**Hand-over after the customer visit: oscillating knife tool**

The customer cuts foam, honeycomb and corrugated board on flatbed cutters. A dragged knife tears these sheets. They need an air-driven tool that saws a blade up and down in the cutter's steered module. We expect 400 a year. It is a premium product: performance comes before price.

**Performance**
- Stroke up to 8 mm at 150 Hz on 6 bar, using 78 l/min running free.
- Cuts sheets up to 16 mm thick.
- Keeps sawing against 76 N on the down stroke.
- Normal feed force at the blade is 30 N. A blocked cut gives 200 N against the cutting direction, at the blade tip or the tool's lower end, or 120 N upward. Only the blade may break.

**Limits**
- 1.1 kg; 340 mm long with the blade fully out; 40 mm diameter above the module.
- Sheets stay clean: exhaust leaves upward and muffled.
- The operator removes the tool by hand and changes blades with one small key.

**Fixed interfaces** (left and right seen from the side the blade cuts towards)
- Module: hollow shaft, 25 H7 bore, M30x1 outside thread up to its top face. Steering comes through a 3 mm slot on the left, 14 mm below that face. The tool's lower end sits 131 mm below the face.
- Gliding disk: goes on a 20.4 mm seat at the lower end, with a 3 mm key at the front, and snaps in 28 mm up. It comes off for blade changes.
- Blades: 5.5 mm wide shanks, 0.63 to 1.5 mm thick, 10 mm held and 20 mm free.
- Barcode: 6 mm high, centred 44.5 mm above the lower end.
- Air: filtered and lightly oiled, through one 6 mm tube from a fixed point. The module turns endlessly and the tube must not twist. There is no electric supply.

**Design reasoning**

Heights are in millimetres above the tool's lower end.

## What 150 Hz asks for

1. **Inertia is the main load.** A sine of 7.6 mm at 150 Hz peaks at (2π × 150)² × 0.0038 = 3,400 m/s². With 47 g moving, that is 160 N, five times the feed force. Every gram on the blade's side of the motor counts.

2. **The blocked cut sizes the guide.** 200 N at the tip, 20 mm below the holder, is levered up before it reaches the shaft. The 120 N upward load is small beside it.

## Where the motor goes, and how large it is

3. **The motor sits above the module.** Inside the 25 mm shaft an 18 mm bore would leave 3.5 mm of wall for a 2.8 mm supply duct and an exhaust path. Above the module there is room for both, at the price of a long rod.

4. **The piston is its own valve.** A separate spool in line needs about five lands and four grooves of 4 mm, or 36 mm. The tool is 307 mm long with the blade out, so it would reach 343 mm and miss the limit.

5. **The bore is 18 mm and the stem 8 mm.** At 6 bar the push is 0.6 × 254 = 153 N down and 0.6 × 204 = 122 N up, 138 N on average. If the piston speeds up over half the stroke and brakes over the rest, one way takes 2√(0.0076 / 2,930) = 3.2 ms, or about 155 Hz.
   - A 16 mm bore gives 106 N on 44 g, about 140 Hz: too slow.
   - A 20 mm bore sweeps 1.26 times the area, both sides of the head counted. From an estimated 75 l/min that is 95 l/min: too much air.

6. **The body is 33 mm across.** Filling the permitted 40 mm would scale the 550 g of motor and sleeve by (40/33)², adding about 260 g to 970 g. That breaks the mass limit.

## Reversing without impact

7. **Everything changes over at one height, 3.3 mm above the bottom of the stroke.** Above it, a 1.25 mm cross hole in the stem lies in the supply groove and feeds the space over the head, while the head uncovers two 1.8 mm exhausts below. Below it, a recess in the stem feeds the underside, while two 3 mm exhausts open above. Supply and exhaust are never joined.

8. **Air cushions turn the piston.** Rubber bumpers would take 300 blows a second. Instead, a band under the head enters the valve bore, and a boss on the crown enters a chamber in the distributor.

9. **The piston has no rings.** Rubber would drag and wear at over 3 m/s. Hardened 420 steel runs in honed phosphor bronze with 0.02 mm of play, sealed by the line's oil.

## One straight line from piston to blade

10. **The rod is 5 mm aluminium 7075, 95.5 mm long.** Its slenderness forgives misalignment: 12EIδ/L³ gives about 5 N for 0.15 mm. Steel would add 9 g, bring the rate down to about 142 Hz and press three times as hard sideways.

11. **One bronze bush guides the holder at two places 41 mm apart.** A rectangular head of about 8 × 8.5 mm steers the blade, and a round 11 mm land lies above. A force at the tip loads them 70/41 = 1.7 and 29/41 = 0.7 times. At 30 N the head sees 51 N on about 95 mm², or 0.5 MPa.

12. **The holder is hardened O1 with a 5.5 mm waist.** At 200 N the waist carries 141 N × 30 mm, or 260 MPa. The thinnest blade sees 4,000 / 3.18 = 1,260 MPa at the holder, and more where it tapers, so it is the first piece to break.

13. **The blade pocket is closed around its mouth**, so form carries the cutting moment and one M3 screw only holds the blade in. A flat roof stops every blade at 10 mm.

## Meeting the module, the disk and the hose

14. **Two ground lands of 25 g6 centre the stainless shank**, and a 3 mm pin takes the steering. A captive aluminium nut pulls the collar onto the shaft. About 2 N m by hand gives 2 / (0.2 × 0.03) = 330 N, against 120 N from below and about 160 N from the reversing motor, 280 N together.

15. **The barcode film lies in a recess** in the lower land, 0.14 mm below the ground surface, so it never touches the shaft.

16. **Air enters through a bought rotary fitting with a ball bearing**, so the single tube stands still. It crosses the distributor and runs down the cylinder wall. Exhaust rises along two flats inside the sleeve, crosses a porous bronze ring and leaves through eight 2.5 mm holes in the cap.

17. **The rear cap clamps the motor.** 15 N m on M30x1 gives 2.5 kN. A 0.3 mm seam stays open above the sleeve, so the force reaches the motor and not the sleeve's end.

## Making 400 a year

Nearly every piece is round and needs machined fits, so casting tools would save little.

- **Shank, nose, motor base, distributor, cap, inlet stem:** stainless 303, turned. Outside threads get relief grooves, and faces that must run true are cut in one holding.
- **Sleeve:** 304 tube, bored and threaded from each end.
- **Cylinder:** bronze bar, ported on the mill. Both bores are honed in line.
- **Piston and holder:** turned, hardened, then ground. Centre holes in their M3 studs support them.
- **Guide bush:** turned, then the rectangular guide broached, located from the key pin's hole.
- **Nut:** turned 6061, fluted, anodised black.
- **Rod:** drawn bar, faced, tapped and given spanner flats.
- **Band:** cut from adhesive polyester film.
- **Bought:** blade, fitting, silencer, lockable hand valve for the air line, seven O-rings, screws, plugs and pins.

## Assembly and service

1. Press the locating pin into the shank and stick on the band.
2. Drop the nut over the collar. Screw on the motor base, which keeps the nut captive.
3. Screw rod to piston with thread locker. Pass them through the plugged cylinder and screw on the holder, all in the open.
4. Lower this unit into the shank. Add distributor, silencer, sleeve, cap, inlet stem and fitting.
5. Slide the greased bush over the holder from below, its key pin in the keyway. Fit O-ring, nose and nose screw.
6. Push a blade home. This lifts the holder until its tapped hole lies behind the nose's key hole. Put the blade screw in through that hole and tighten it with a 1.5 mm key.

In service, shut and lock the hand valve in the air line first. The bush comes out downward once blade, blade screw and nose are off. The closed motor unscrews with its base and brings rod and holder along.

## Check against the brief

- **8 mm stroke:** met between the end walls. Running free, the air should turn the piston about 0.2 mm short of each; to be tested.
- **150 Hz:** to be tested; first estimate 155 Hz.
- **78 l/min:** to be tested. The estimate is 75 running free, but up to about 89 in a heavy cut.
- **16 mm sheets:** to be tested with the disk. The tip reaches 20 mm below the nose, or an estimated 18 mm in the heaviest cut, which leaves 2 mm for the disk's sole.
- **76 N on the down stroke:** to be tested. Held still, the piston pushes 153 N. With 76 N on the down stroke alone, an estimated 4.4 mm of stroke remains. Drag in both directions is harder on it, and about 55 N should stall it.
- **200 N and 120 N:** strength met, even if corners triple the stress. Holder waist 260 MPa, against about 1,500 for hardened O1; guide bush at the shank's end 341 N × 14 mm / 151 mm³ = 32 MPa, against at least 130 for bronze; shank spigot 33 MPa and nose at its snap groove 200 N × 28 mm / 307 mm³ = 18 MPa, against about 200 for 303. The nut clamp isn't shown: 280 N leaves 50 N of an estimated 330 N, before any peak from the air cushions. That peak and the hand torque have to be measured, and the nut given a larger grip if they don't fit.
- **30 N feed:** the guide sees about 0.5 MPa; its wear is to be tested.
- **Mass, length, diameter:** met, at an estimated 970 g of 1,100 g, 307 mm of 340 mm and 33 mm of 40 mm.
- **Clean sheets:** missed in part, the rest to be tested. The main exhaust leaves upward, but a breather sends some oily air down to lubricate the guide, and a trace may pass the blade. That part misses "exhaust leaves upward": before release the breather must be parted from the exhaust and vent upward by its own way. Still to be worked out are a passage past the supply ducts and the silencer to the open air, sealed from the exhaust, and a guard against the cutting dust that the stem would draw in through it. The model below doesn't have this yet: its breather is still joined to the exhaust. Some oiled supply air will still leak down the ringless stem, so whether any of it passes the blade, and whether the guide lives on its grease and that little oil, has to be tested.
- **Muffled exhaust:** to be tested.
- **Removal by hand, blade change with one key:** met. The fluted 33 mm nut is tightened by hand to about 2 N m, and the blade screw takes a 1.5 mm key.
- **Tube does not twist:** met by the rotary fitting.
- **Fixed interfaces:** met. Lands of 24.987 mm for the 25 mm bore, a 20.4 mm seat for the disk, a 1.6 mm pocket for blades up to 1.5 mm, and a 7 mm film for the 6 mm barcode, centred at 44.5 mm. The steering pin sits 131 − 117 = 14 mm below the module's face, the snap groove at 28 mm.
- **Cost:** not costed.

**Still open**
- The motor may stand still if it jams near the changeover or the air rises slowly. The air must be switched on fast, before the tool is lowered. How fast has to be worked out, and the customer asked whether the cutter's valve can do it. A blade that stands still under air can start when a hand pushes or frees it, so each tool comes with a lockable hand valve that vents it when shut. It goes between the cutter's own valve and the 6 mm tube, and is shut and locked before anyone touches the blade. It is opened again before the cutter's valve switches the air on, so the air still rises fast. This hand valve isn't in the model yet; its type and flow have to be chosen.
- Wear in the ringless fit lowers the rate. An endurance run has to show how soon it drops below 150 Hz, and so when piston and cylinder must be replaced.
- A 1.5 mm blade sits 0.4 mm off the axis, which the cutter must calibrate out. Whether it can is a question for the customer.

design.py (build123d, millimetres) builds the pieces and their assembly, and ends with product, the parts list, where each made piece names the folder of its shop programs. Its other words: bodies: what moves as one, the first standing still; joins: how the copies of a body hold; joints: a tree, each at 0 in the pose drawn; flexible: thin and springy; stops: copies that meet at the end of a range; order: each copy with the way it comes from, and how far; show: about six seconds of the product at work; stands: false if it is held, hung or bolted down; mounted: what a wall, door or bench holds; part_of: the larger machine; digs: goes into the ground; in_place: wound, tied or threaded where it sits; yearly: how many are made in a year; spec: the ratings, loads, sizes and flows of such a product; drives: what moves each axis; tools: tool points with their payload; tolerances: datums, sizes and fits that matter, by piece.

FILE: design.py
"""Pneumatic oscillating knife tool for the tangential module of a flatbed cutter.

An 18 mm piston, which is its own valve, drives the blade through up to 8 mm at 150 Hz on 6 bar.
Raised, its stem feeds the space above the head while the head uncovers the exhaust below; lowered, it does the reverse.
Trapped air turns it at both ends of the stroke.
The gliding disk clicks onto the nose only once the tool is in its module, and is left off.
Every piece has the tool's axis as z. The blade cuts toward -y, and the locating pin points to -x.
"""
from collections import namedtuple
from math import copysign, cos, radians, sin, tan

from build123d import *


Thread = namedtuple("Thread", "d pitch")
Groove = namedtuple("Groove", "mouth_d root_d z0 z1")
Drilling = namedtuple("Drilling", "at along d depth thread thread_depth", defaults=(None, 0))
UP, DOWN, RIGHT, LEFT, BACK, FRONT = (0, 0, 1), (0, 0, -1), (1, 0, 0), (-1, 0, 0), (0, 1, 0), (0, -1, 0)


def polar(radius, angle, z=0):
    return radius * cos(radians(angle)), radius * sin(radians(angle)), z


M2, M3, M4 = Thread(2, 0.4), Thread(3, 0.5), Thread(4, 0.7)
M12, M18, M30 = Thread(12, 1), Thread(18, 1), Thread(30, 1)
PIPE = Thread(9.728, 0.907)  # ISO 7 Rp1/8
DRILL_POINT = 0.5 / tan(radians(59))  # length of a drill's point, in diameters
EDGE, LEAD_IN, THREAD_START = 0.3, 0.5, 0.7
RELIEF_W, RELIEF_UNDER = 2, 1.6  # thread relief: its width, and its diameter under the thread's
SLIP, PISTON_PLAY, PRESS = 0.03, 0.02, 0.02
SET_SCREW_L = 4
SEAL_CORD, SEAL_DEPTH, SEAL_W = 1, 0.8, 1.3
THICK_CORD, THICK_DEPTH, THICK_W = 1.5, 1.2, 2
STROKE = 8
BODY_D = 33
MOUTH_D = 30.1  # the sleeve's seat for an O-ring at each end

LEAN, CLOCK, LIFT = 36, 12, 10.2
BASE_TURN, MOTOR_TURN, STEM_TURN, FITTING_TURN = -45, -12, -18, -12

# Blade: flat tip, 20 mm free length
BLADE_W, BLADE_T, BLADE_FREE, BLADE_SEAT = 5.5, 0.63, 20, 10
BLADE_TIP_W, BLADE_BEVEL = 1.5, 1

# Blade holder, from its lower face
# Its rectangular head steers the blade; head and round land, 41 apart, take 1.7 and 0.7 times the feed force: 0.5 MPa at 30 N.
GUIDE_X, GUIDE_Y, GUIDE_R, SLIDER_R, GUIDE_D = 8, 8.5, 1, 1.1, 11
HOLDER_D, HOLDER_WAIST_D = GUIDE_D - SLIP, 5.5
HOLDER_HEAD, HOLDER_WAIST, HOLDER_LAND, HOLDER_L = 17, (20, 44), 47, 53
STUD_L, STUD_RELIEF_D, STUD_RELIEF_W = 6, 2.3, 1.1
CENTRE_D = 1.5  # 60 degree centre hole in each stud
CENTRE_L = CENTRE_D * cos(radians(30))
# The closed pocket takes 5.5 shanks, 0.63 to 1.5 thick. The thinnest lies on the axis; the cutter calibrates the others' offset.
POCKET_T, POCKET_W = 1.6, BLADE_W + 0.05
POCKET_X = (POCKET_T - BLADE_T) / 2
WINDOW_H = 2.5
WINDOW_Z = BLADE_SEAT - WINDOW_H / 2
BLADE_SCREW_Z = 4
CLAMP_HOLE = Drilling((GUIDE_X / 2, 0, BLADE_SCREW_Z), LEFT, 2.5, 3.55, M3, 3.5)  # ends in the pocket: the far wall backs the blade
HOLDER_RELIEF = Groove(M3.d, STUD_RELIEF_D, HOLDER_L, HOLDER_L + STUD_RELIEF_W)

# Nose, from its end
NOSE_D, NECK_D, NOSE_L = 20.4, 20, 32
KEY_SLOT_W, KEY_SLOT_L, KEY_SLOT_DEPTH = 3, 4, 2  # takes the gliding disk's pin
DETENT = Groove(NOSE_D, 19.5, 27.6, 28.4)  # the gliding disk clicks in here
SPIGOT_D, NOSE_BORE, NOSE_SCREW_Z = 17, 13.5, 25
NOSE_SCREW_L, NOSE_SCREW_HEAD_D, NOSE_SCREW_SUNK = 5, 4.48, 0.26
COUNTERSINK_D = NOSE_SCREW_HEAD_D + 2 * NOSE_SCREW_SUNK
KEY_HOLE = Drilling((NOSE_D / 2, 0, STROKE + BLADE_SCREW_Z), LEFT, 3.2, 6)  # reaches the blade screw
NOSE_SCREW_HOLE = Drilling((0, NOSE_D / 2, NOSE_SCREW_Z), FRONT, 2.2, 2.5)

# Shank, in heights above the nose's end
LAND_D, WAIST_D = 25 - 0.013, 21  # two lands of 25 g6 (ISO 286: -0.007 to -0.020) centre the tool in the module's shaft
LOWER_LAND, WAIST, UPPER_LAND = (34.5, 53), (55, 91), (94.5, 131)
BAND_RECESS = Groove(LAND_D, 24.3, 40.5, 48.5)
BAND_W, BAND_T, BAND_WRAP = 7, 0.2, 358
PIN_D, PIN_L, PIN_PROUD, PIN_Z = 3, 6, 1.5, 117
SHANK_END, SHANK_TOP, SHANK_BORE = 23, 149.5, 11.2
SEAT_D, SEAT_L = 13, 40  # takes the guide bush
COLLAR_D, COLLAR_TOP, JOURNAL_D, BASE_Z = 28.5, 134, 22.9, 137.3  # under the nut
PILOT_D, PILOT_L, TAIL_D, TAIL_L = 19, 2.5, 12, 3.5
SHANK_RELIEF = Groove(M18.d, M18.d - RELIEF_UNDER, BASE_Z + PILOT_L, BASE_Z + PILOT_L + RELIEF_W)
PIN_HOLE = Drilling((-LAND_D / 2, 0, PIN_Z), RIGHT, PIN_D - PRESS, PIN_L - PIN_PROUD)
PIN_PILOT = PIN_HOLE._replace(d=PIN_D - 0.2, depth=PIN_HOLE.depth + 0.5)
NOSE_SCREW_THREAD = Drilling((0, SPIGOT_D / 2, NOSE_SCREW_Z), FRONT, 1.6, 4, M2, 3.5)
SEAT_PILOT = Drilling((0, 0, SHANK_END), UP, SEAT_D - 0.2, SEAT_L + 1)

# Guide bush, in heights above the nose's end
# The nose presses its flange to the shank through an O-ring. The room round the holder's waist stores the grease.
BUSH_END, GUIDE_TOP, BUSH_LAND, BUSH_TOP = 0.5, 28, 45, 62
FLANGE_D, FLANGE_T = 16.8, 2.2
FLANGE_Z = SHANK_END - FLANGE_T
NOSE_FLOOR = FLANGE_Z - THICK_DEPTH
SCREW_SLOT_W, SCREW_OVERRUN = 3.4, 0.6  # the blade screw travels in the slot, and stays clear of its ends
SCREW_SLOT = (BLADE_SCREW_Z - SCREW_OVERRUN, BLADE_SCREW_Z + STROKE + SCREW_OVERRUN)  # the centres of its ends
KEY_PIN_D, KEY_PIN_L, KEY_PIN_IN, KEY_PIN_Z = 2.5, 4, 2.2, 25.5  # clocks the blade to the locating pin, in one way only
KEYWAY_W, KEYWAY_END = KEY_PIN_D + SLIP, KEY_PIN_Z + 0.5
KEY_PIN_HOLE = Drilling((-SEAT_D / 2, 0, KEY_PIN_Z), RIGHT, KEY_PIN_D - PRESS, KEY_PIN_IN)
KEY_PIN_PILOT = KEY_PIN_HOLE._replace(d=KEY_PIN_D - 0.2, depth=3)
GREASE_ROOM = Drilling((0, 0, BUSH_TOP), DOWN, GUIDE_D - 0.1, BUSH_TOP - GUIDE_TOP)
GREASE_HOLE = Drilling((0, SEAT_D / 2, NOSE_SCREW_Z), FRONT, 2.4, 3)  # filled through the nose screw's hole

# Collar nut, from its lower face; M30x1 onto the module's shaft
NUT_Z, NUT_L = 120.5, 16.5
FLUTES, FLUTE_DEPTH, FLUTE_END = 32, 0.45, 6.4
FLUTE_D, FLUTE_R = IN / 8, 0.03 * IN
NUT_LIP, NUT_BORE = COLLAR_TOP - NUT_Z, 23
NUT_RELIEF = Groove(M30.d, 30.2, NUT_LIP - RELIEF_W, NUT_LIP)

# Motor base, from its lower face
RIM_T, BASE_FLATS, BASE_FLAT_L = 3.7, 24, 2.3  # for a flat collar spanner 2 thick; a 25 collet holds the shank meanwhile
BASE_L, BASE_PILOT_L = 12.7, 3
BASE_RELIEF = Groove(M30.d, MOUTH_D - 2 * THICK_DEPTH, RIM_T, RIM_T + THICK_W)  # holds an O-ring

# Sleeve, from its lower face
SLEEVE_L, SEAM = 92.7, 0.3  # the seam stays open, so that the cap, at 15 N m, clamps the motor with 2.5 kN
SLEEVE_BORE, MOUTH_L, SLEEVE_THREAD_L = 29, 2, 9.5
SLEEVE_RELIEFS = [Groove(SLEEVE_BORE, 30.2, z, z + RELIEF_W) for z in (SLEEVE_THREAD_L, SLEEVE_L - SLEEVE_THREAD_L - RELIEF_W)]

# Cylinder, from the face that it stands on
MOTOR_D, MOTOR_FLATS = 28.8, 25  # the exhaust rises along the flats
BORE_D, VALVE_D, FLOOR_Z, HEAD_T, HEAD_EDGE, COVER_L = 18, 8, 23, 8, 0.2, 3
CYLINDER_L = FLOOR_Z + STROKE + HEAD_T + COVER_L
# Both feeds and both exhausts change over at one height of the piston, so supply and exhaust are never joined.
CHANGEOVER = 3.3  # above the bottom of the stroke
LOWER_EXHAUST_D, UPPER_EXHAUST_D = 1.8, 3
LOWER_EXHAUST_Z = FLOOR_Z + CHANGEOVER + HEAD_EDGE + LOWER_EXHAUST_D / 2
UPPER_EXHAUST_Z = FLOOR_Z + CHANGEOVER + HEAD_T - HEAD_EDGE - UPPER_EXHAUST_D / 2
DISH_D, DISH_DEPTH = 11, 0.3  # in both end walls: lets the air reach a piston that rests there
SUPPLY_Z, SUPPLY_W, SUPPLY_D, DUCT_D, DUCT_R, PORT_D = 14, 5, 4, 2.8, 11.6, 3.3
PLUG_SUNK, PLUG_THREAD_L = 0.4, 5.5  # set screws with sealant close the drillings
DOWEL_D, DOWEL_L, DOWEL_ANGLE, DOWEL_IN = 2.5, 6, 45, 3.5
SUPPLY_GROOVE = Groove(VALVE_D, 10, SUPPLY_Z - SUPPLY_W / 2, SUPPLY_Z + SUPPLY_W / 2)
BORE_RELIEF = Groove(BORE_D, BORE_D + 0.4, FLOOR_Z, FLOOR_Z + STUD_RELIEF_W)
SUPPLY_DUCT = Drilling((DUCT_R, 0, CYLINDER_L), DOWN, DUCT_D, CYLINDER_L - SUPPLY_Z - 1)
SUPPLY_PORT = Drilling((-MOTOR_D / 2, 0, SUPPLY_Z), RIGHT, PORT_D, MOTOR_D / 2 + DUCT_R + 0.7, M4, PLUG_THREAD_L)
EXHAUST_PORTS = {side: [Drilling((0, side * MOTOR_FLATS / 2, z), (0, -side, 0), d, 4)
                        for d, z in ((LOWER_EXHAUST_D, LOWER_EXHAUST_Z), (UPPER_EXHAUST_D, UPPER_EXHAUST_Z))] for side in (-1, 1)}
BREATHER = Drilling((0, MOTOR_FLATS / 2, 2.5), FRONT, LOWER_EXHAUST_D, 9)  # the stem draws oily exhaust in and drives it down to the guide
DOWEL_SOCKET = Drilling(polar(DUCT_R, DOWEL_ANGLE, CYLINDER_L), DOWN, DOWEL_D + 0.1, 3)

# Piston, from the stem's lower end; head and stem seal by their ground, oiled fit in the bronze
HEAD_D, HEAD_Z, ROOT_R, PISTON_BORE, PISTON_FLOOR = BORE_D - PISTON_PLAY, 24.5, 0.5, 5, 7.5
# Air cushions: a band under the head enters the valve bore, and a boss on its crown enters the distributor's chamber.
LOWER_CUSHION_D, LOWER_CUSHION_L = VALVE_D - 0.05, 1.9
CHAMBER_D, CHAMBER_L = 8, 10.5
UPPER_CUSHION_D, UPPER_CUSHION_L = CHAMBER_D - 0.1, 2.5
CROWN_Z = HEAD_Z + HEAD_T
PISTON_L = CROWN_Z + UPPER_CUSHION_L
PISTON_LOW = FLOOR_Z - HEAD_Z  # height of the stem's end in the cylinder at the bottom of the stroke
JET_D = 1.25  # the cross hole meters the air for the space above the head; the recess feeds the one below
CROSS_HOLE = Drilling((0, VALVE_D / 2, SUPPLY_GROOVE.z0 - CHANGEOVER - PISTON_LOW - JET_D / 2), FRONT, JET_D, VALVE_D + 0.2)
RECESS = Groove(VALVE_D, 7, SUPPLY_GROOVE.z1 - CHANGEOVER - PISTON_LOW, HEAD_Z - LOWER_CUSHION_L)
PISTON_RELIEF = Groove(M3.d, STUD_RELIEF_D, -STUD_RELIEF_W, 0)

# Distributor, from the face that lies on the cylinder
DISTRIBUTOR_T, STEP_D, STEP_Z, COLUMN_D, COLUMN_Z = 16, 21, 24, 15.5, 36.5
FEED_D, FEED_L, CROSS_Z = 8, 8, 12
COVER_GROOVE = Groove(BORE_D, BORE_D - 2 * SEAL_DEPTH, -0.7 - SEAL_W, -0.7)
FEED_DUCT = Drilling((0, 0, COLUMN_Z), DOWN, SUPPLY_D, COLUMN_Z - CROSS_Z)
CROSS_DUCT = SUPPLY_PORT._replace(at=(-MOTOR_D / 2, 0, CROSS_Z))
OUTLET_DUCT = Drilling((DUCT_R, 0, 0), UP, DUCT_D, CROSS_Z)
DOWEL_SEAT = Drilling(polar(DUCT_R, DOWEL_ANGLE), UP, DOWEL_D - PRESS, DOWEL_IN)
DOWEL_PILOT = DOWEL_SEAT._replace(d=DOWEL_D - 0.2, depth=DOWEL_IN + 0.5)
DUCT_SEAL_D = 4.5
SILENCER_D, SILENCER_BORE, SILENCER_L = 28, 16, 8
CUSHION_BORE, CUSHION_CORD, CUSHION_ROOM = 15, 2.5, 2  # an O-ring presses the silencer against the cap

# Rear cap, from the underside of its flange
CAP_T = 4
CAP_THREAD_L, PLENUM_D, PLENUM_L = 8, 25, 2.5
VENTS, VENT_D, VENT_PCD = 8, 2.5, 21.5  # exhaust holes, which also take a pin spanner
CAP_RELIEF = Groove(M30.d, MOUTH_D - 2 * THICK_DEPTH, -THICK_W, 0)  # holds an O-ring

# Inlet stem, from its shoulder
STEM_D, STEM_L, STEM_FLATS, STEM_FLAT_L = 16.5, 14, 13, 9.5
STEM_THREAD_L, NOZZLE_END = 8, -16
STEM_RELIEF = Groove(M12.d, M12.d - RELIEF_UNDER, -RELIEF_W, 0)
NOZZLE_GROOVE = Groove(FEED_D, FEED_D - 2 * THICK_DEPTH, NOZZLE_END + 1.5, NOZZLE_END + 1.5 + THICK_W)
INLET_PORT = Drilling((0, 0, STEM_L), DOWN, 8.6, 11.5, PIPE, 9)  # ISO 7 Rp1/8: core 8.566, and 7.4 of full thread at least
INLET_DUCT = Drilling((0, 0, STEM_L), DOWN, SUPPLY_D, STEM_L - NOZZLE_END)

# Rotary push-in fitting, from the end of its thread
FITTING_IN, FITTING_THREAD_L, FITTING_AF, FITTING_HEX = 5, 7.5, 14, (9, 13)
FITTING_NECK_D, SPINDLE_D, SPINDLE_TOP = 12.5, 8, 23
SHELL_D, SHELL, SHELL_WAIST_D = 14.3, (15.5, 25), 11.5
CUP_D, CUP, BUTTON_D, BUTTON_TOP, TUBE_D = 12.8, (26.5, 37.5), 11, 40, 6
COLLAR_BARB = Groove(SPINDLE_D, 8.8, CUP[0] + 1, CUP[0] + 2)

# Heights above the nose's end, with the blade raised
HOLDER_Z = STROKE
SLEEVE_Z = BASE_Z + RIM_T
CYLINDER_Z = BASE_Z + BASE_L
PISTON_Z = CYLINDER_Z + PISTON_LOW + STROKE
DISTRIBUTOR_Z = CYLINDER_Z + CYLINDER_L
CAP_Z = SLEEVE_Z + SLEEVE_L + SEAM
STEM_Z = CAP_Z + CAP_T
FITTING_Z = STEM_Z + STEM_L - FITTING_IN

# Rod: drawn bar, screwed to piston and holder on the bench with thread locker and 0.4 N m
# It is the coupling between the two guides: free of backlash, and bent 0.15 out of line by 5 N.
ROD_D, ROD_FLATS, ROD_FLAT_Z, ROD_FLAT_L = 5, 4, 13, 6
ROD_Z = HOLDER_Z + HOLDER_L
ROD_L = PISTON_Z - ROD_Z
ROD_HOLES = [Drilling((0, 0, z), way, 2.5, 9, M3, 7) for z, way in ((0, UP), (ROD_L, DOWN))]

# Turned contours from the lower end upward: (diameter, z), or (diameter, z, chamfer) at a broken corner
NOSE_OUTSIDE = [(NOSE_D, 0, EDGE), (NOSE_D, DETENT.z0), (NECK_D, DETENT.z1), (NECK_D, NOSE_L)]
NOSE_INSIDE = [(NOSE_BORE, 0, EDGE), (NOSE_BORE, NOSE_FLOOR), (SPIGOT_D, NOSE_FLOOR), (SPIGOT_D, NOSE_L, LEAD_IN)]
SHANK_LOWER = [
    (SPIGOT_D - SLIP, SHANK_END, EDGE), (SPIGOT_D - SLIP, NOSE_L), (NECK_D, NOSE_L),
    *[(LAND_D, z) for z in LOWER_LAND], *[(WAIST_D, z) for z in WAIST], *[(LAND_D, z) for z in UPPER_LAND],
    (COLLAR_D, UPPER_LAND[1], EDGE)]
SHANK_UPPER = [
    (COLLAR_D, COLLAR_TOP, EDGE), (JOURNAL_D, COLLAR_TOP), (JOURNAL_D, BASE_Z, EDGE), (PILOT_D - SLIP, BASE_Z),
    (PILOT_D - SLIP, SHANK_RELIEF.z0 - LEAD_IN), (M18.d, SHANK_RELIEF.z0), (M18.d, SHANK_TOP, THREAD_START)]
SHANK_BUSH_SEAT = [(SEAT_D, SHANK_END, EDGE), (SEAT_D, SHANK_END + SEAT_L), (SHANK_BORE, SHANK_END + SEAT_L), (SHANK_BORE, SHANK_TOP - TAIL_L)]
SHANK_TAIL_SEAT = [(TAIL_D, SHANK_TOP - TAIL_L), (TAIL_D, SHANK_TOP, EDGE)]
BUSH_OUTSIDE = [
    (SEAT_D, BUSH_END, EDGE), (SEAT_D, FLANGE_Z), (FLANGE_D, FLANGE_Z), (FLANGE_D, SHANK_END),
    (SEAT_D - SLIP, SHANK_END), (SEAT_D - SLIP, BUSH_TOP, EDGE)]
BUSH_BORE = [(GUIDE_D, BUSH_LAND), (GUIDE_D, BUSH_TOP, EDGE)]
NUT_OUTSIDE = [(BODY_D, 0, LEAD_IN), (BODY_D, NUT_L, THREAD_START)]
NUT_INSIDE = [(M30.d, 0, EDGE), (M30.d, NUT_LIP), (NUT_BORE, NUT_LIP, LEAD_IN), (NUT_BORE, NUT_L, EDGE)]
BASE_OUTSIDE = [(BODY_D, 0, EDGE), (BODY_D, RIM_T, 0.15), (M30.d, RIM_T), (M30.d, BASE_L, THREAD_START)]
BASE_INSIDE = [(PILOT_D, 0, LEAD_IN), (PILOT_D, BASE_PILOT_L), (M18.d, BASE_PILOT_L), (M18.d, BASE_L, EDGE)]
SLEEVE_OUTSIDE = [(BODY_D, 0, 0.15), (BODY_D, SLEEVE_L, 0.15)]
SLEEVE_MOUTH = [(MOUTH_D, 0, EDGE), (MOUTH_D, MOUTH_L), (M30.d, MOUTH_L), (M30.d, SLEEVE_THREAD_L), (SLEEVE_BORE, SLEEVE_THREAD_L)]
SLEEVE_INSIDE = SLEEVE_MOUTH + [(d, SLEEVE_L - z, *edge) for d, z, *edge in reversed(SLEEVE_MOUTH)]
CYLINDER_OUTSIDE = [(TAIL_D - SLIP, -TAIL_L, EDGE), (TAIL_D - SLIP, 0), (MOTOR_D, 0, EDGE), (MOTOR_D, CYLINDER_L, EDGE)]
CYLINDER_INSIDE = [
    (VALVE_D, -TAIL_L, EDGE), (VALVE_D, FLOOR_Z - DISH_DEPTH, EDGE), (DISH_D, FLOOR_Z - DISH_DEPTH), (DISH_D, FLOOR_Z),
    (BORE_D, FLOOR_Z), (BORE_D, CYLINDER_L, EDGE)]
PISTON_OUTSIDE = [
    (M3.d, -STUD_L, EDGE), (M3.d, 0), (VALVE_D - PISTON_PLAY, 0, EDGE), (VALVE_D - PISTON_PLAY, RECESS.z1),
    (LOWER_CUSHION_D, RECESS.z1), (LOWER_CUSHION_D, HEAD_Z), (HEAD_D, HEAD_Z, HEAD_EDGE), (HEAD_D, CROWN_Z, HEAD_EDGE),
    (UPPER_CUSHION_D, CROWN_Z), (UPPER_CUSHION_D, PISTON_L, HEAD_EDGE)]
PISTON_CENTRE = [(CENTRE_D, -STUD_L), (0, CENTRE_L - STUD_L), (0, PISTON_L)]
HOLDER_BODY = [(HOLDER_D, 0, LEAD_IN), (HOLDER_D, HOLDER_HEAD), *[(HOLDER_WAIST_D, z) for z in HOLDER_WAIST], (HOLDER_D, HOLDER_LAND)]
HOLDER_STUD = [(HOLDER_D, HOLDER_L, EDGE), (M3.d, HOLDER_L), (M3.d, HOLDER_L + STUD_L, EDGE)]
HOLDER_CENTRE = [(0, 0), (0, HOLDER_L + STUD_L - CENTRE_L), (CENTRE_D, HOLDER_L + STUD_L)]
DISTRIBUTOR_OUTSIDE = [
    (BORE_D - SLIP, -COVER_L, EDGE), (BORE_D - SLIP, 0), (MOTOR_D, 0, EDGE), (MOTOR_D, DISTRIBUTOR_T, EDGE),
    (STEP_D, DISTRIBUTOR_T), (STEP_D, STEP_Z, EDGE), (COLUMN_D, STEP_Z), (COLUMN_D, COLUMN_Z, EDGE)]
CHAMBER = [(DISH_D, -COVER_L), (DISH_D, DISH_DEPTH - COVER_L), (CHAMBER_D, DISH_DEPTH - COVER_L, EDGE), (CHAMBER_D, CHAMBER_L - COVER_L)]
FEED_SOCKET = [(FEED_D, COLUMN_Z - FEED_L), (FEED_D, COLUMN_Z, LEAD_IN)]
CAP_OUTSIDE = [(M30.d, -CAP_THREAD_L, THREAD_START), (M30.d, 0), (BODY_D, 0), (BODY_D, CAP_T, LEAD_IN)]
CAP_INSIDE = [
    (PLENUM_D, -CAP_THREAD_L), (PLENUM_D, PLENUM_L - CAP_THREAD_L), (M12.d, PLENUM_L - CAP_THREAD_L), (M12.d, CAP_T, EDGE)]
STEM_OUTSIDE = [
    (FEED_D - 0.1, NOZZLE_END, LEAD_IN), (FEED_D - 0.1, -STEM_THREAD_L), (M12.d, -STEM_THREAD_L, THREAD_START), (M12.d, 0),
    (STEM_D, 0, EDGE), (STEM_D, STEM_L, THREAD_START)]


def chamfered(rows, inside=False):
    """A contour's points (diameter, z), with its chamfers drawn out."""
    face = 1 if inside else -1
    path = [(rows[0][0] + face, rows[0][1]), *rows, (rows[-1][0] + face, rows[-1][1])]
    points = []
    for before, (d, z, *edge), after in zip(path, path[1:], path[2:]):
        if not edge:
            points.append((d, z))
            continue
        for other in (before, after):
            if abs(other[1] - z) < 1e-6:
                points.append((d + copysign(2 * edge[0], other[0] - d), z))
            else:
                points.append((d, z + copysign(edge[0], other[1] - z)))
    return points


def half_section(outside, inside=None):
    """The sketch of a turned piece, between its outside and its bore or axis."""
    bore = chamfered(inside, True) if inside else [(0, outside[0][1]), (0, outside[-1][1])]
    with BuildSketch(Plane.XZ) as section:
        Polygon(*[(d / 2, z) for d, z in chamfered(outside) + bore[::-1]], align=None)
    return section.sketch


def groove_sections(*grooves):
    with BuildSketch(Plane.XZ) as section:
        for groove in grooves:
            with Locations((min(groove.mouth_d, groove.root_d) / 2, groove.z0)):
                Rectangle(abs(groove.mouth_d - groove.root_d) / 2, groove.z1 - groove.z0, align=Align.MIN)
    return section.sketch


def beyond_flats(across, z):
    """The sketch, at height z, of what two spanner flats take away."""
    with BuildSketch(Plane.XY.offset(z)) as sides:
        Rectangle(2 * BODY_D, 2 * BODY_D)
        Rectangle(2 * BODY_D, across, mode=Mode.SUBTRACT)
    return sides.sketch


def drilled(*holes):
    """The room that each hole takes, with its thread and the drill's point."""
    rooms = []
    for hole in holes:
        wall = [(hole.d / 2, 0)]
        if hole.thread:
            wall = [(hole.thread.d / 2, 0), (hole.thread.d / 2, hole.thread_depth), (hole.d / 2, hole.thread_depth)]
        with BuildPart() as room:
            with BuildSketch(Plane.XZ):
                Polygon((0, 0), *wall, (hole.d / 2, hole.depth), (0, hole.depth + DRILL_POINT * hole.d), align=None)
            revolve(axis=Axis.Z)
        rooms.append(Plane(hole.at, z_dir=hole.along) * room.part)
    return rooms


def make_shank():
    with BuildPart() as shank:
        revolve(half_section(SHANK_LOWER + SHANK_UPPER, SHANK_BUSH_SEAT + SHANK_TAIL_SEAT), Axis.Z)
        revolve(groove_sections(BAND_RECESS, SHANK_RELIEF), Axis.Z, mode=Mode.SUBTRACT)
        add(drilled(SEAT_PILOT, PIN_PILOT, PIN_HOLE), mode=Mode.SUBTRACT)
        add(drilled(NOSE_SCREW_THREAD), mode=Mode.SUBTRACT)
        with BuildSketch(Plane.YZ):
            with Locations((0, SHANK_END)):
                SlotCenterToCenter(2 * (KEYWAY_END - SHANK_END), KEYWAY_W, rotation=90)
        extrude(amount=-SPIGOT_D, mode=Mode.SUBTRACT)
    return shank.part


def make_nose():
    with BuildPart() as nose:
        revolve(half_section(NOSE_OUTSIDE, NOSE_INSIDE), Axis.Z)
        revolve(groove_sections(DETENT), Axis.Z, mode=Mode.SUBTRACT)
        with BuildSketch(Plane.XZ.offset(NOSE_D / 2)):
            SlotOverall(2 * KEY_SLOT_L, KEY_SLOT_W, rotation=90)
        extrude(amount=-KEY_SLOT_DEPTH, mode=Mode.SUBTRACT)
        add(drilled(KEY_HOLE, NOSE_SCREW_HOLE), mode=Mode.SUBTRACT)
        with Locations(Plane(NOSE_SCREW_HOLE.at, z_dir=FRONT)):
            Cone(COUNTERSINK_D / 2, 0, COUNTERSINK_D / 2, align=(Align.CENTER, Align.CENTER, Align.MIN), mode=Mode.SUBTRACT)
    return nose.part


def make_band():
    """The film that carries the barcode by which the cutter knows the tool; its ends meet at the back."""
    with BuildPart() as band:
        with BuildSketch(Plane.YZ):
            with Locations((BAND_RECESS.root_d / 2, 0)):
                Rectangle(BAND_T, BAND_W, align=(Align.MIN, Align.CENTER))
        revolve(axis=Axis.Z, revolution_arc=BAND_WRAP)
    return band.part


def make_guide_bush():
    with BuildPart() as bush:
        revolve(half_section(BUSH_OUTSIDE), Axis.Z)
        revolve(half_section(chamfered(BUSH_BORE, True)), Axis.Z, mode=Mode.SUBTRACT)
        add(drilled(GREASE_ROOM), mode=Mode.SUBTRACT)
        with BuildSketch():
            RectangleRounded(GUIDE_X, GUIDE_Y, GUIDE_R)
        extrude(amount=BUSH_LAND, mode=Mode.SUBTRACT)
        with BuildSketch(Plane.YZ):
            with Locations((0, sum(SCREW_SLOT) / 2)):
                SlotCenterToCenter(SCREW_SLOT[1] - SCREW_SLOT[0], SCREW_SLOT_W, rotation=90)
        extrude(amount=SEAT_D, mode=Mode.SUBTRACT)
        add(drilled(GREASE_HOLE, KEY_PIN_PILOT, KEY_PIN_HOLE), mode=Mode.SUBTRACT)
    return bush.part


def make_blade_holder():
    with BuildPart() as holder:
        revolve(half_section(HOLDER_BODY + HOLDER_STUD, HOLDER_CENTRE), Axis.Z)
        revolve(groove_sections(HOLDER_RELIEF), Axis.Z, mode=Mode.SUBTRACT)
        with BuildSketch():
            Circle(HOLDER_D)
            RectangleRounded(GUIDE_X - SLIP, GUIDE_Y - SLIP, SLIDER_R, mode=Mode.SUBTRACT)
        extrude(amount=HOLDER_WAIST[0], mode=Mode.SUBTRACT)
        with BuildSketch():
            with Locations((POCKET_X, 0)):
                Rectangle(POCKET_T, POCKET_W)
        extrude(amount=WINDOW_Z, mode=Mode.SUBTRACT)
        chamfer(holder.faces().sort_by(Axis.Z)[0].inner_wires()[0].edges(), EDGE)
        with BuildSketch(Plane.XZ.offset(-POCKET_W / 2)):
            with Locations((POCKET_X, WINDOW_Z)):
                SlotCenterToCenter(POCKET_T, WINDOW_H)
        extrude(amount=GUIDE_Y, mode=Mode.SUBTRACT)
        add(drilled(CLAMP_HOLE), mode=Mode.SUBTRACT)
    return holder.part


def make_rod():
    with BuildPart() as rod:
        with BuildSketch():
            Circle(ROD_D / 2)
        extrude(amount=ROD_L)
        extrude(beyond_flats(ROD_FLATS, ROD_FLAT_Z), ROD_FLAT_L, mode=Mode.SUBTRACT)
        add(drilled(*ROD_HOLES), mode=Mode.SUBTRACT)
    return rod.part


def make_collar_nut():
    with BuildPart() as nut:
        revolve(half_section(NUT_OUTSIDE, NUT_INSIDE), Axis.Z)
        revolve(groove_sections(NUT_RELIEF), Axis.Z, mode=Mode.SUBTRACT)
        with BuildPart(mode=Mode.PRIVATE) as flute:
            with BuildSketch(Plane.XY.offset(FLUTE_END)):
                Circle(FLUTE_D / 2)
            extrude(amount=NUT_L)
            fillet(flute.edges().sort_by(Axis.Z)[0], FLUTE_R)
        with PolarLocations((BODY_D + FLUTE_D) / 2 - FLUTE_DEPTH, FLUTES):
            add(flute.part, mode=Mode.SUBTRACT)
    return nut.part


def make_motor_base():
    with BuildPart() as base:
        revolve(half_section(BASE_OUTSIDE, BASE_INSIDE), Axis.Z)
        revolve(groove_sections(BASE_RELIEF), Axis.Z, mode=Mode.SUBTRACT)
        extrude(beyond_flats(BASE_FLATS, 0), BASE_FLAT_L, mode=Mode.SUBTRACT)
    return base.part


def make_sleeve():
    with BuildPart() as sleeve:
        revolve(half_section(SLEEVE_OUTSIDE, SLEEVE_INSIDE), Axis.Z)
        revolve(groove_sections(*SLEEVE_RELIEFS), Axis.Z, mode=Mode.SUBTRACT)
    return sleeve.part


def make_cylinder():
    with BuildPart() as cylinder:
        revolve(half_section(CYLINDER_OUTSIDE, CYLINDER_INSIDE), Axis.Z)
        revolve(groove_sections(SUPPLY_GROOVE, BORE_RELIEF), Axis.Z, mode=Mode.SUBTRACT)
        extrude(beyond_flats(MOTOR_FLATS, 0), CYLINDER_L, mode=Mode.SUBTRACT)
        add(drilled(SUPPLY_DUCT, DOWEL_SOCKET, BREATHER), mode=Mode.SUBTRACT)
        add(drilled(SUPPLY_PORT), mode=Mode.SUBTRACT)
        for ports in EXHAUST_PORTS.values():
            add(drilled(*ports), mode=Mode.SUBTRACT)
    return cylinder.part


def make_piston():
    with BuildPart() as piston:
        revolve(half_section(PISTON_OUTSIDE, PISTON_CENTRE), Axis.Z)
        head_faces = piston.faces().filter_by(Plane.XY).sort_by(SortBy.AREA)[-2:]
        fillet([face.inner_wires()[0].edge() for face in head_faces], ROOT_R)
        revolve(groove_sections(PISTON_RELIEF, RECESS), Axis.Z, mode=Mode.SUBTRACT)
        add(drilled(Drilling((0, 0, PISTON_L), DOWN, PISTON_BORE, PISTON_L - PISTON_FLOOR), CROSS_HOLE), mode=Mode.SUBTRACT)
    return piston.part


def make_distributor():
    with BuildPart() as distributor:
        revolve(half_section(DISTRIBUTOR_OUTSIDE), Axis.Z)
        revolve(groove_sections(COVER_GROOVE), Axis.Z, mode=Mode.SUBTRACT)
        for hollow in (FEED_SOCKET, CHAMBER):
            revolve(half_section(chamfered(hollow, True)), Axis.Z, mode=Mode.SUBTRACT)
        with BuildSketch():
            with Locations(OUTLET_DUCT.at):
                Circle(DUCT_SEAL_D / 2)
        extrude(amount=SEAL_DEPTH, mode=Mode.SUBTRACT)
        extrude(beyond_flats(MOTOR_FLATS, 0), DISTRIBUTOR_T, mode=Mode.SUBTRACT)
        add(drilled(FEED_DUCT, OUTLET_DUCT, DOWEL_PILOT, DOWEL_SEAT), mode=Mode.SUBTRACT)
        add(drilled(CROSS_DUCT), mode=Mode.SUBTRACT)
    return distributor.part


def make_rear_cap():
    with BuildPart() as cap:
        revolve(half_section(CAP_OUTSIDE, CAP_INSIDE), Axis.Z)
        revolve(groove_sections(CAP_RELIEF), Axis.Z, mode=Mode.SUBTRACT)
        with PolarLocations(VENT_PCD / 2, VENTS):
            Hole(VENT_D / 2)
    return cap.part


def make_inlet_stem():
    with BuildPart() as stem:
        revolve(half_section(STEM_OUTSIDE), Axis.Z)
        revolve(groove_sections(STEM_RELIEF, NOZZLE_GROOVE), Axis.Z, mode=Mode.SUBTRACT)
        extrude(beyond_flats(STEM_FLATS, STEM_L), -STEM_FLAT_L, mode=Mode.SUBTRACT)
        add(drilled(INLET_PORT, INLET_DUCT), mode=Mode.SUBTRACT)
    return stem.part


def make_blade():
    """Bought. z = 0 is the holder's face; the edge is bevelled from both sides."""
    back = BLADE_W / 2
    heel, tip = Vector(0, -back, 0), Vector(0, back - BLADE_TIP_W, -BLADE_FREE)
    with BuildPart() as blade:
        with BuildSketch(Plane.YZ):
            Polygon((back, -BLADE_FREE), (back, BLADE_SEAT), (-back, BLADE_SEAT), (heel.Y, heel.Z), (tip.Y, tip.Z), align=None)
        extrude(amount=BLADE_T / 2, both=True)
        chamfer(blade.edges().filter_by(Axis.Y).group_by(Axis.Z)[-1], 0.15)
        with BuildSketch(Plane(heel, x_dir=RIGHT, z_dir=heel - tip)):
            Polygon((0, 0), (0, -1), (BLADE_T, -1), (BLADE_T, 2 * BLADE_BEVEL), align=None)
            mirror(about=Plane.YZ)
        extrude(amount=2 * BLADE_FREE, both=True, mode=Mode.SUBTRACT)
    return blade.part


def make_silencer():
    with BuildPart() as silencer:
        revolve(half_section([(SILENCER_D, 0, EDGE), (SILENCER_D, SILENCER_L, EDGE)],
                             [(SILENCER_BORE, 0, LEAD_IN), (SILENCER_BORE, SILENCER_L, LEAD_IN)]), Axis.Z)
    return silencer.part


def make_fitting_body():
    # The bought fitting is drawn without its ball bearing, seals and tube claw
    low, high = FITTING_HEX
    corners = FITTING_AF / cos(radians(30)) - 0.1
    outside = [(PIPE.d, 0, LEAD_IN), (PIPE.d, FITTING_THREAD_L), (FITTING_AF - 0.2, low - LEAD_IN), (corners, low),
               (corners, high - 0.7), (FITTING_AF - 0.2, high), (FITTING_NECK_D, high + LEAD_IN), (FITTING_NECK_D, SHELL[0]),
               (SPINDLE_D - 0.1, SHELL[0]), (SPINDLE_D - 0.1, SPINDLE_TOP)]
    with BuildPart() as body:
        revolve(half_section(outside), Axis.Z)
        with BuildSketch():
            RegularPolygon(FITTING_AF / 2, 6, major_radius=False)
        extrude(amount=SPINDLE_TOP, mode=Mode.INTERSECT)
        Hole(SUPPLY_D / 2)
    return body.part


def make_fitting_swivel():
    outside = [(SHELL_D, SHELL[0] + 0.05, 0.2), (SHELL_D, SHELL[1] - EDGE), (SHELL_WAIST_D, CUP[0] - LEAD_IN),
               (SHELL_WAIST_D, CUP[0]), (CUP_D, CUP[0], 0.2), (CUP_D, CUP[1], EDGE)]
    inside = [(SPINDLE_D, SHELL[0] + 0.05), (SPINDLE_D, SPINDLE_TOP + 0.1), (SUPPLY_D, SPINDLE_TOP + 0.1), (SUPPLY_D, CUP[0]),
              (SPINDLE_D, CUP[0]), (SPINDLE_D, CUP[1])]
    with BuildPart() as swivel:
        revolve(half_section(outside, inside), Axis.Z)
        revolve(groove_sections(COLLAR_BARB._replace(z0=CUP[0])), Axis.Z, mode=Mode.SUBTRACT)
    return swivel.part


def make_release_collar():
    under = CUP[1] + 0.8
    with BuildPart() as collar:
        revolve(half_section([(SPINDLE_D, CUP[0] + 1), (SPINDLE_D, under), (BUTTON_D, under), (BUTTON_D, BUTTON_TOP, EDGE)],
                             [(TUBE_D, CUP[0] + 1), (TUBE_D, BUTTON_TOP, EDGE)]), Axis.Z)
        revolve(groove_sections(COLLAR_BARB), Axis.Z)
    return collar.part


def make_ring(bore, cord=SEAL_CORD):
    # Rings are drawn at their free size, though their seats stretch and squeeze them
    with BuildPart() as ring:
        Torus((bore + cord) / 2, cord / 2)
    return ring.part


def make_pin(d, length):
    with BuildPart() as pin:
        revolve(half_section([(d, 0, d / 10), (d, length, d / 10)]), Axis.Z)
    return pin.part


def make_set_screw(thread):
    with BuildPart() as screw:
        revolve(half_section([(thread.d, -SET_SCREW_L, 0.12 * thread.d), (thread.d, 0)]), Axis.Z)
        with BuildSketch():
            RegularPolygon(thread.d / 4, 6, major_radius=False)
        extrude(amount=-1.2, mode=Mode.SUBTRACT)
    return screw.part


def make_nose_screw():
    with BuildPart() as screw:
        revolve(half_section([(M2.d, -NOSE_SCREW_L, 0.2), (M2.d, (M2.d - NOSE_SCREW_HEAD_D) / 2), (NOSE_SCREW_HEAD_D, 0)]), Axis.Z)
        with BuildSketch():
            RegularPolygon(0.65, 6, major_radius=False)
        extrude(amount=-0.8, mode=Mode.SUBTRACT)
    return screw.part


TOOL = Pos(0, 0, LIFT) * Rot(0, -LEAN, 0) * Rot(0, 0, CLOCK)


def station(z, turn=0):
    """The place on the tool's axis, z above the nose's end."""
    return TOOL * Pos(0, 0, z) * Rot(0, 0, turn)


def facing(at, way):
    return Plane(at, z_dir=way).location


def plugging(hole):
    return facing(Vector(hole.at) + Vector(hole.along) * PLUG_SUNK, -Vector(hole.along))


def middle(groove):
    return (groove.z0 + groove.z1) / 2


def point(x, y, z, frame=TOOL):
    return list((frame * Pos(x, y, z)).position)


def direction(way, frame=TOOL):
    return list((frame * Pos(*way)).position - frame.position)

AT_CYLINDER, AT_DISTRIBUTOR, AT_CAP = (station(z, MOTOR_TURN) for z in (CYLINDER_Z, DISTRIBUTOR_Z, CAP_Z))
AT_FITTING = station(FITTING_Z, FITTING_TURN)

if __name__ == "__main__":
    plug, sleeve_seal = make_set_screw(M4), make_ring(27, THICK_CORD)
    assembly = Compound(children=[
        station(0) * make_shank(),  # Shank-1
        TOOL * facing((-LAND_D / 2 - PIN_PROUD, 0, PIN_Z), RIGHT) * make_pin(PIN_D, PIN_L),  # Locating pin-1
        station(middle(BAND_RECESS)) * make_band(),  # Band-1
        station(0) * make_nose(),  # Nose-1
        TOOL * facing((0, NOSE_D / 2 - NOSE_SCREW_SUNK, NOSE_SCREW_Z), BACK) * make_nose_screw(),  # Nose screw-1
        station(0) * make_guide_bush(),  # Guide bush-1
        TOOL * facing((KEY_PIN_IN - SEAT_D / 2, 0, KEY_PIN_Z), LEFT) * make_pin(KEY_PIN_D, KEY_PIN_L),  # Key pin-1
        station(FLANGE_Z - THICK_DEPTH / 2) * make_ring(14, THICK_CORD),  # Bush seal-1
        station(NUT_Z) * make_collar_nut(),  # Collar nut-1
        station(BASE_Z, BASE_TURN) * make_motor_base(),  # Motor base-1
        station(SLEEVE_Z) * make_sleeve(),  # Sleeve-1
        station(BASE_Z + middle(BASE_RELIEF)) * sleeve_seal,  # Sleeve seal-1
        station(CAP_Z + middle(CAP_RELIEF)) * sleeve_seal,  # Sleeve seal-2
        AT_CYLINDER * make_cylinder(),  # Cylinder-1
        AT_CYLINDER * plugging(SUPPLY_PORT) * plug,  # Duct plug-1
        AT_DISTRIBUTOR * make_distributor(),  # Distributor-1
        AT_DISTRIBUTOR * plugging(CROSS_DUCT) * plug,  # Duct plug-2
        AT_DISTRIBUTOR * Pos(*polar(DUCT_R, DOWEL_ANGLE, DOWEL_IN - DOWEL_L)) * make_pin(DOWEL_D, DOWEL_L),  # Dowel-1
        AT_DISTRIBUTOR * Pos(0, 0, middle(COVER_GROOVE)) * make_ring(16),  # Cover seal-1
        AT_DISTRIBUTOR * Pos(DUCT_R, 0, SEAL_DEPTH / 2) * make_ring(2.5),  # Duct seal-1
        AT_DISTRIBUTOR * Pos(0, 0, STEP_Z + CUSHION_ROOM / 2) * make_ring(CUSHION_BORE, CUSHION_CORD),  # Silencer seal-1
        AT_DISTRIBUTOR * Pos(0, 0, STEP_Z + CUSHION_ROOM) * make_silencer(),  # Silencer-1
        AT_CAP * make_rear_cap(),  # Rear cap-1
        station(STEM_Z, STEM_TURN) * make_inlet_stem(),  # Inlet stem-1
        station(STEM_Z + middle(NOZZLE_GROOVE)) * make_ring(5.5, THICK_CORD),  # Stem seal-1
        AT_FITTING * make_fitting_body(),  # Fitting body-1
        AT_FITTING * make_fitting_swivel(),  # Fitting swivel-1
        AT_FITTING * make_release_collar(),  # Release collar-1
        station(PISTON_Z, MOTOR_TURN) * make_piston(),  # Piston-1
        station(ROD_Z) * make_rod(),  # Rod-1
        station(HOLDER_Z) * make_blade_holder(),  # Blade holder-1
        station(HOLDER_Z) * make_blade(),  # Blade-1
        station(HOLDER_Z) * facing((BLADE_T / 2 + SET_SCREW_L, 0, BLADE_SCREW_Z), RIGHT) * make_set_screw(M3),  # Blade screw-1
    ])

ABOVE, BELOW = direction(UP), direction(DOWN)
INLET = point(0, 0, CUP[0], AT_FITTING)
OVER_HEAD = point(0, 0, CHAMBER_L / 2, AT_DISTRIBUTOR)
UNDER_HEAD = point((DISH_D + BORE_D) / 4, 0, FLOOR_Z + 1, AT_CYLINDER)
LIFTING = CHANGEOVER - STROKE - 1  # a place in the stroke between the changeover and the lower cushion
EXHAUST = point(0, (STEP_D + SLEEVE_BORE) / 4, (DISTRIBUTOR_T + STEP_Z) / 2, AT_DISTRIBUTOR)
FITTING = "rotary push-in fitting with ball bearing, 6 mm tube, R1/8, 10 bar"


def threaded(male, thread, z0, z1):
    return {"male": male, "d": thread.d, "pitch": thread.pitch, "from": [0, 0, z0], "to": [0, 0, z1]}


def made(folder, *threads, material="stainless steel 303", finish="polished stainless steel"):
    return {"folder": folder, "material": material, "finish": finish, "threads": list(threads)}


def sealing(diameter, z, size):
    """A round face of the motor that seals by its fit."""
    return {"at": [diameter / 2, 0, z], "size": size}


def put(copies, way, travel):
    return {"put": [copies] if isinstance(copies, str) else copies, "from": way, "travel": travel}


product = {
    "name": "Pneumatic oscillating knife tool",
    "yearly": 400,
    "part_of": "tangential module of a flatbed cutter",
    "stands": False,
    "mounted": ["Shank-1"],  # the module centres the lands; the nut holds the tool down and the pin steers it
    "digs": ["Blade-1"],
    "pieces": {
        "Shank": made("shank", threaded(True, M18, SHANK_RELIEF.z1, SHANK_TOP)),
        "Nose": made("nose"),
        "Band": {**made("band", material="PET", finish="black plastic"), "flexible": True},
        "Guide bush": made("guide_bush", material="phosphor bronze", finish="bronze"),
        "Collar nut": made("collar_nut", threaded(False, M30, 0, NUT_RELIEF.z0), material="aluminium 6061-T6", finish="black anodised"),
        "Motor base": made("motor_base", threaded(False, M18, BASE_PILOT_L, BASE_L), threaded(True, M30, BASE_RELIEF.z1, BASE_L)),
        "Sleeve": made("sleeve", threaded(False, M30, MOUTH_L, SLEEVE_THREAD_L),
                       threaded(False, M30, SLEEVE_L - MOUTH_L, SLEEVE_L - SLEEVE_THREAD_L),
                       material="stainless steel 304", finish="brushed stainless steel"),
        "Cylinder": made("cylinder", material="phosphor bronze", finish="bronze"),
        "Distributor": made("distributor", finish="stainless steel"),
        "Rear cap": made("rear_cap", threaded(True, M30, CAP_RELIEF.z0, -CAP_THREAD_L),
                         threaded(False, M12, CAP_T, PLENUM_L - CAP_THREAD_L), finish="brushed stainless steel"),
        "Inlet stem": made("inlet_stem", threaded(True, M12, STEM_RELIEF.z0, -STEM_THREAD_L),
                           threaded(False, PIPE, STEM_L, STEM_L - INLET_PORT.thread_depth)),
        "Piston": made("piston", threaded(True, M3, PISTON_RELIEF.z0, -STUD_L), material="stainless steel 420", finish="stainless steel"),
        "Rod": made("rod", material="aluminium 7075-T6", finish="aluminium"),
        "Blade holder": made("blade_holder", threaded(True, M3, HOLDER_RELIEF.z1, HOLDER_L + STUD_L),
                             material="tool steel O1", finish="blackened steel"),
        "Blade": {"bought": "carbide oscillating knife blade, flat tip, 30 x 5.5 x 0.63", "material": "tungsten carbide",
                  "finish": "steel", "grams": 1.1},
        "Silencer": {"bought": "porous sintered bronze silencer ring 28 x 16 x 8", "material": "sintered bronze",
                     "finish": "bronze", "grams": 18},
        "Fitting body": {"bought": FITTING, "material": "brass", "finish": "nickel", "grams": 12,
                         "threads": [threaded(True, PIPE, FITTING_THREAD_L, 0)]},
        "Fitting swivel": {"bought": FITTING, "material": "PBT", "finish": "#c6c8c4 plastic", "grams": 4},
        "Release collar": {"bought": FITTING, "material": "acetal (POM)", "finish": "#1c34b4 plastic", "grams": 0.5},
        "Sleeve seal": {"bought": "ORING 27x1.5", "material": "rubber NBR"},
        "Cover seal": {"bought": "ORING 16x1", "material": "rubber NBR"},
        "Silencer seal": {"bought": "ORING 15x2.5", "material": "rubber NBR"},
        "Stem seal": {"bought": "ORING 5.5x1.5", "material": "rubber NBR"},
        "Duct seal": {"bought": "ORING 2.5x1", "material": "rubber NBR"},
        "Bush seal": {"bought": "ORING 14x1.5", "material": "rubber NBR"},
        "Duct plug": {"bought": "ISO4026 M4x4"},
        "Blade screw": {"bought": "ISO4026 M3x4"},  # with a nylon patch that locks it
        "Nose screw": {"bought": "ISO10642 M2x5"},
        "Key pin": {"bought": "ISO2338 2.5x4"},
        "Locating pin": {"bought": "ISO2338 3x6"},
        "Dowel": {"bought": "ISO2338 2.5x6"},
    },
    # The piston's play sets rate, air use and cushioning, so bores and lands are finished to the middle of their bands.
    # The edges of ports, supply groove and recess are deburred and stay sharp.
    "tolerances": {
        "Cylinder": {"features": [
            sealing(BORE_D, UPPER_EXHAUST_Z, "JS5"), sealing(VALVE_D, SUPPLY_GROOVE.z0 / 2, "JS5"),
            sealing(VALVE_D, (SUPPLY_GROOVE.z1 + FLOOR_Z) / 2, "JS5")]},
        "Piston": {"features": [
            sealing(HEAD_D, HEAD_Z + HEAD_T / 2, "js5"), sealing(VALVE_D - PISTON_PLAY, RECESS.z0 / 2, "js5"),
            sealing(LOWER_CUSHION_D, HEAD_Z - LOWER_CUSHION_L / 2, "js5")]},
    },
    "bodies": {
        "housing": ["Shank-1"],
        "oscillator": ["Piston-1", "Rod-1", "Blade holder-1", "Blade-1", "Blade screw-1"],
        "nut": ["Collar nut-1"],
        "hose end": ["Fitting swivel-1", "Release collar-1"],
    },
    "joins": [
        ["Locating pin-1", "Shank-1", "press"],
        ["Dowel-1", "Distributor-1", "press"],
        ["Key pin-1", "Guide bush-1", "press"],
        ["Band-1", "Shank-1", "glue"],
        ["Rod-1", "Piston-1", "glue"],
        ["Rod-1", "Blade holder-1", "glue"],
        ["Motor base-1", "Shank-1", "glue"],
        ["Inlet stem-1", "Rear cap-1", "glue"],
        ["Fitting body-1", "Inlet stem-1", "glue"],
        ["Nose screw-1", "Shank-1", "glue"],
        ["Duct plug-1", "Cylinder-1", "glue"],
        ["Duct plug-2", "Distributor-1", "glue"],
    ],
    "joints": [
        {"name": "stroke", "type": "slide", "on": "housing", "moves": "oscillator", "at": point(0, 0, PISTON_Z), "axis": ABOVE, "range": [-STROKE, 0]},
        # The captive nut turns on the spot; the thread that it draws on is the module's
        {"name": "collar", "type": "hinge", "on": "housing", "moves": "nut", "at": point(0, 0, COLLAR_TOP), "axis": ABOVE},
        {"name": "swivel", "type": "hinge", "on": "housing", "moves": "hose end", "at": point(0, 0, FITTING_Z + SPINDLE_TOP), "axis": ABOVE},
    ],
    # The end walls stop the piston only at rest; running free, the air cushions turn it 0.2 short of each.
    "stops": [
        {"joint": "stroke", "at": 0, "between": ["Piston-1", "Distributor-1"]},
        {"joint": "stroke", "at": -STROKE, "between": ["Piston-1", "Cylinder-1"]},
    ],
    # Held still, the piston pushes down with 153 N above the changeover and lifts with 122 N below it; its 47 g carry the cut through.
    # Against a drag of 0, 20, 30, 40 and 50 N both ways the stroke is 7.6, 6.7, 6.2, 5.4 and 4.0, lost mostly at the top; 55 N stalls it.
    # Against the rated force, on the down stroke alone, it keeps 4.4 of stroke; the peak it gives only in a single blow.
    "drives": [{"joint": "stroke", "by": ["Cylinder-1", "Piston-1"], "rated": 76, "peak": 106, "speed": 3800, "brake": False}],
    "tools": [{"on": "Blade holder-1", "at": point(0, 0, HOLDER_Z - BLADE_FREE), "payload_kg": 0.003}],
    "order": [
        {"put": ["Shank-1"]},
        put("Locating pin-1", direction(LEFT), 15),
        {"put": ["Band-1"], "in_place": "wound"},
        put("Collar nut-1", ABOVE, 40),
        {"group": "base", "steps": [{"put": ["Motor base-1"]}, put("Sleeve seal-1", ABOVE, 15)]},
        put("@base", ABOVE, 25),
        # Both ends of the rod are screwed in the open. In service the closed motor comes off with its base, rod and holder.
        {"group": "piston", "steps": [{"put": ["Piston-1"]}, put("Rod-1", BELOW, 15)]},
        {"group": "motor", "steps": [
            {"put": ["Cylinder-1"]}, put("Duct plug-1", direction(LEFT, AT_CYLINDER), 10),
            put("@piston", ABOVE, 140), put("Blade holder-1", BELOW, 15)]},
        put("@motor", ABOVE, 150),
        {"group": "cover", "steps": [
            {"put": ["Distributor-1"]}, put("Duct plug-2", direction(LEFT, AT_DISTRIBUTOR), 10), put("Dowel-1", BELOW, 15),
            put(["Cover seal-1", "Duct seal-1"], BELOW, 15), put("Silencer seal-1", ABOVE, 20)]},
        put("@cover", ABOVE, 15),
        put("Silencer-1", ABOVE, 20),
        put("Sleeve-1", ABOVE, 100),
        {"group": "cap", "steps": [{"put": ["Rear cap-1"]}, put("Sleeve seal-2", BELOW, 15)]},
        put("@cap", ABOVE, 20),
        {"group": "inlet", "steps": [{"put": ["Inlet stem-1"]}, put("Stem seal-1", BELOW, 10)]},
        put("@inlet", ABOVE, 25),
        put(["Fitting body-1", "Fitting swivel-1", "Release collar-1"], ABOVE, 15),
        {"group": "guide", "steps": [{"put": ["Guide bush-1"]}, put("Key pin-1", direction(LEFT), 10), put("Bush seal-1", BELOW, 25)]},
        put("@guide", BELOW, 60),
        put("Nose-1", BELOW, 35),
        put("Nose screw-1", direction(BACK), 12),
        put("Blade-1", BELOW, 25),
        put("Blade screw-1", direction(RIGHT), 18),
    ],
    "show": [
        {"move": {"collar": -180}, "seconds": 1.2},
        *[{"move": {"stroke": -STROKE * (n % 2), "swivel": 15 * n}, "seconds": 0.4} for n in range(1, 13)],
    ],
    # Air is the only supply: 6 bar, 78 l/min, from the line's filter and oiler, switched by the cutter's valve. The tool has no electric part.
    "spec": {
        "grams": 970,
        "mates": [["Collar nut-1", "M30x1"]],
        "loads": [
            {"on": "Nose-1", "newtons": 200, "way": direction(BACK), "at": point(0, -NOSE_D / 2, STROKE)},
            {"on": "Nose-1", "newtons": 120, "way": ABOVE},
            {"on": "Blade holder-1", "newtons": 200, "way": direction(BACK), "at": point(0, 0, HOLDER_Z - BLADE_FREE)},
            {"in": "Cylinder-1", "bar": 6},
        ],
        "flows": [
            # supply to the space above the head
            {"of": "air", "bar": 6, "in": INLET, "out": OVER_HEAD, "open": {"stroke": 0}, "shut": {"stroke": -STROKE}, "bore": CROSS_HOLE.d},
            # supply to the space under the head
            {"of": "air", "bar": 6, "in": INLET, "out": UNDER_HEAD, "open": {"stroke": LIFTING}, "shut": {"stroke": 0}},
            # exhaust from above the head to the room under the silencer
            {"of": "air", "bar": 6, "in": OVER_HEAD, "out": EXHAUST, "open": {"stroke": -STROKE}, "shut": {"stroke": 0}},
            # exhaust from under the head
            {"of": "air", "bar": 6, "in": UNDER_HEAD, "out": EXHAUST, "open": {"stroke": 0}, "shut": {"stroke": LIFTING}},
        ],
    },
}
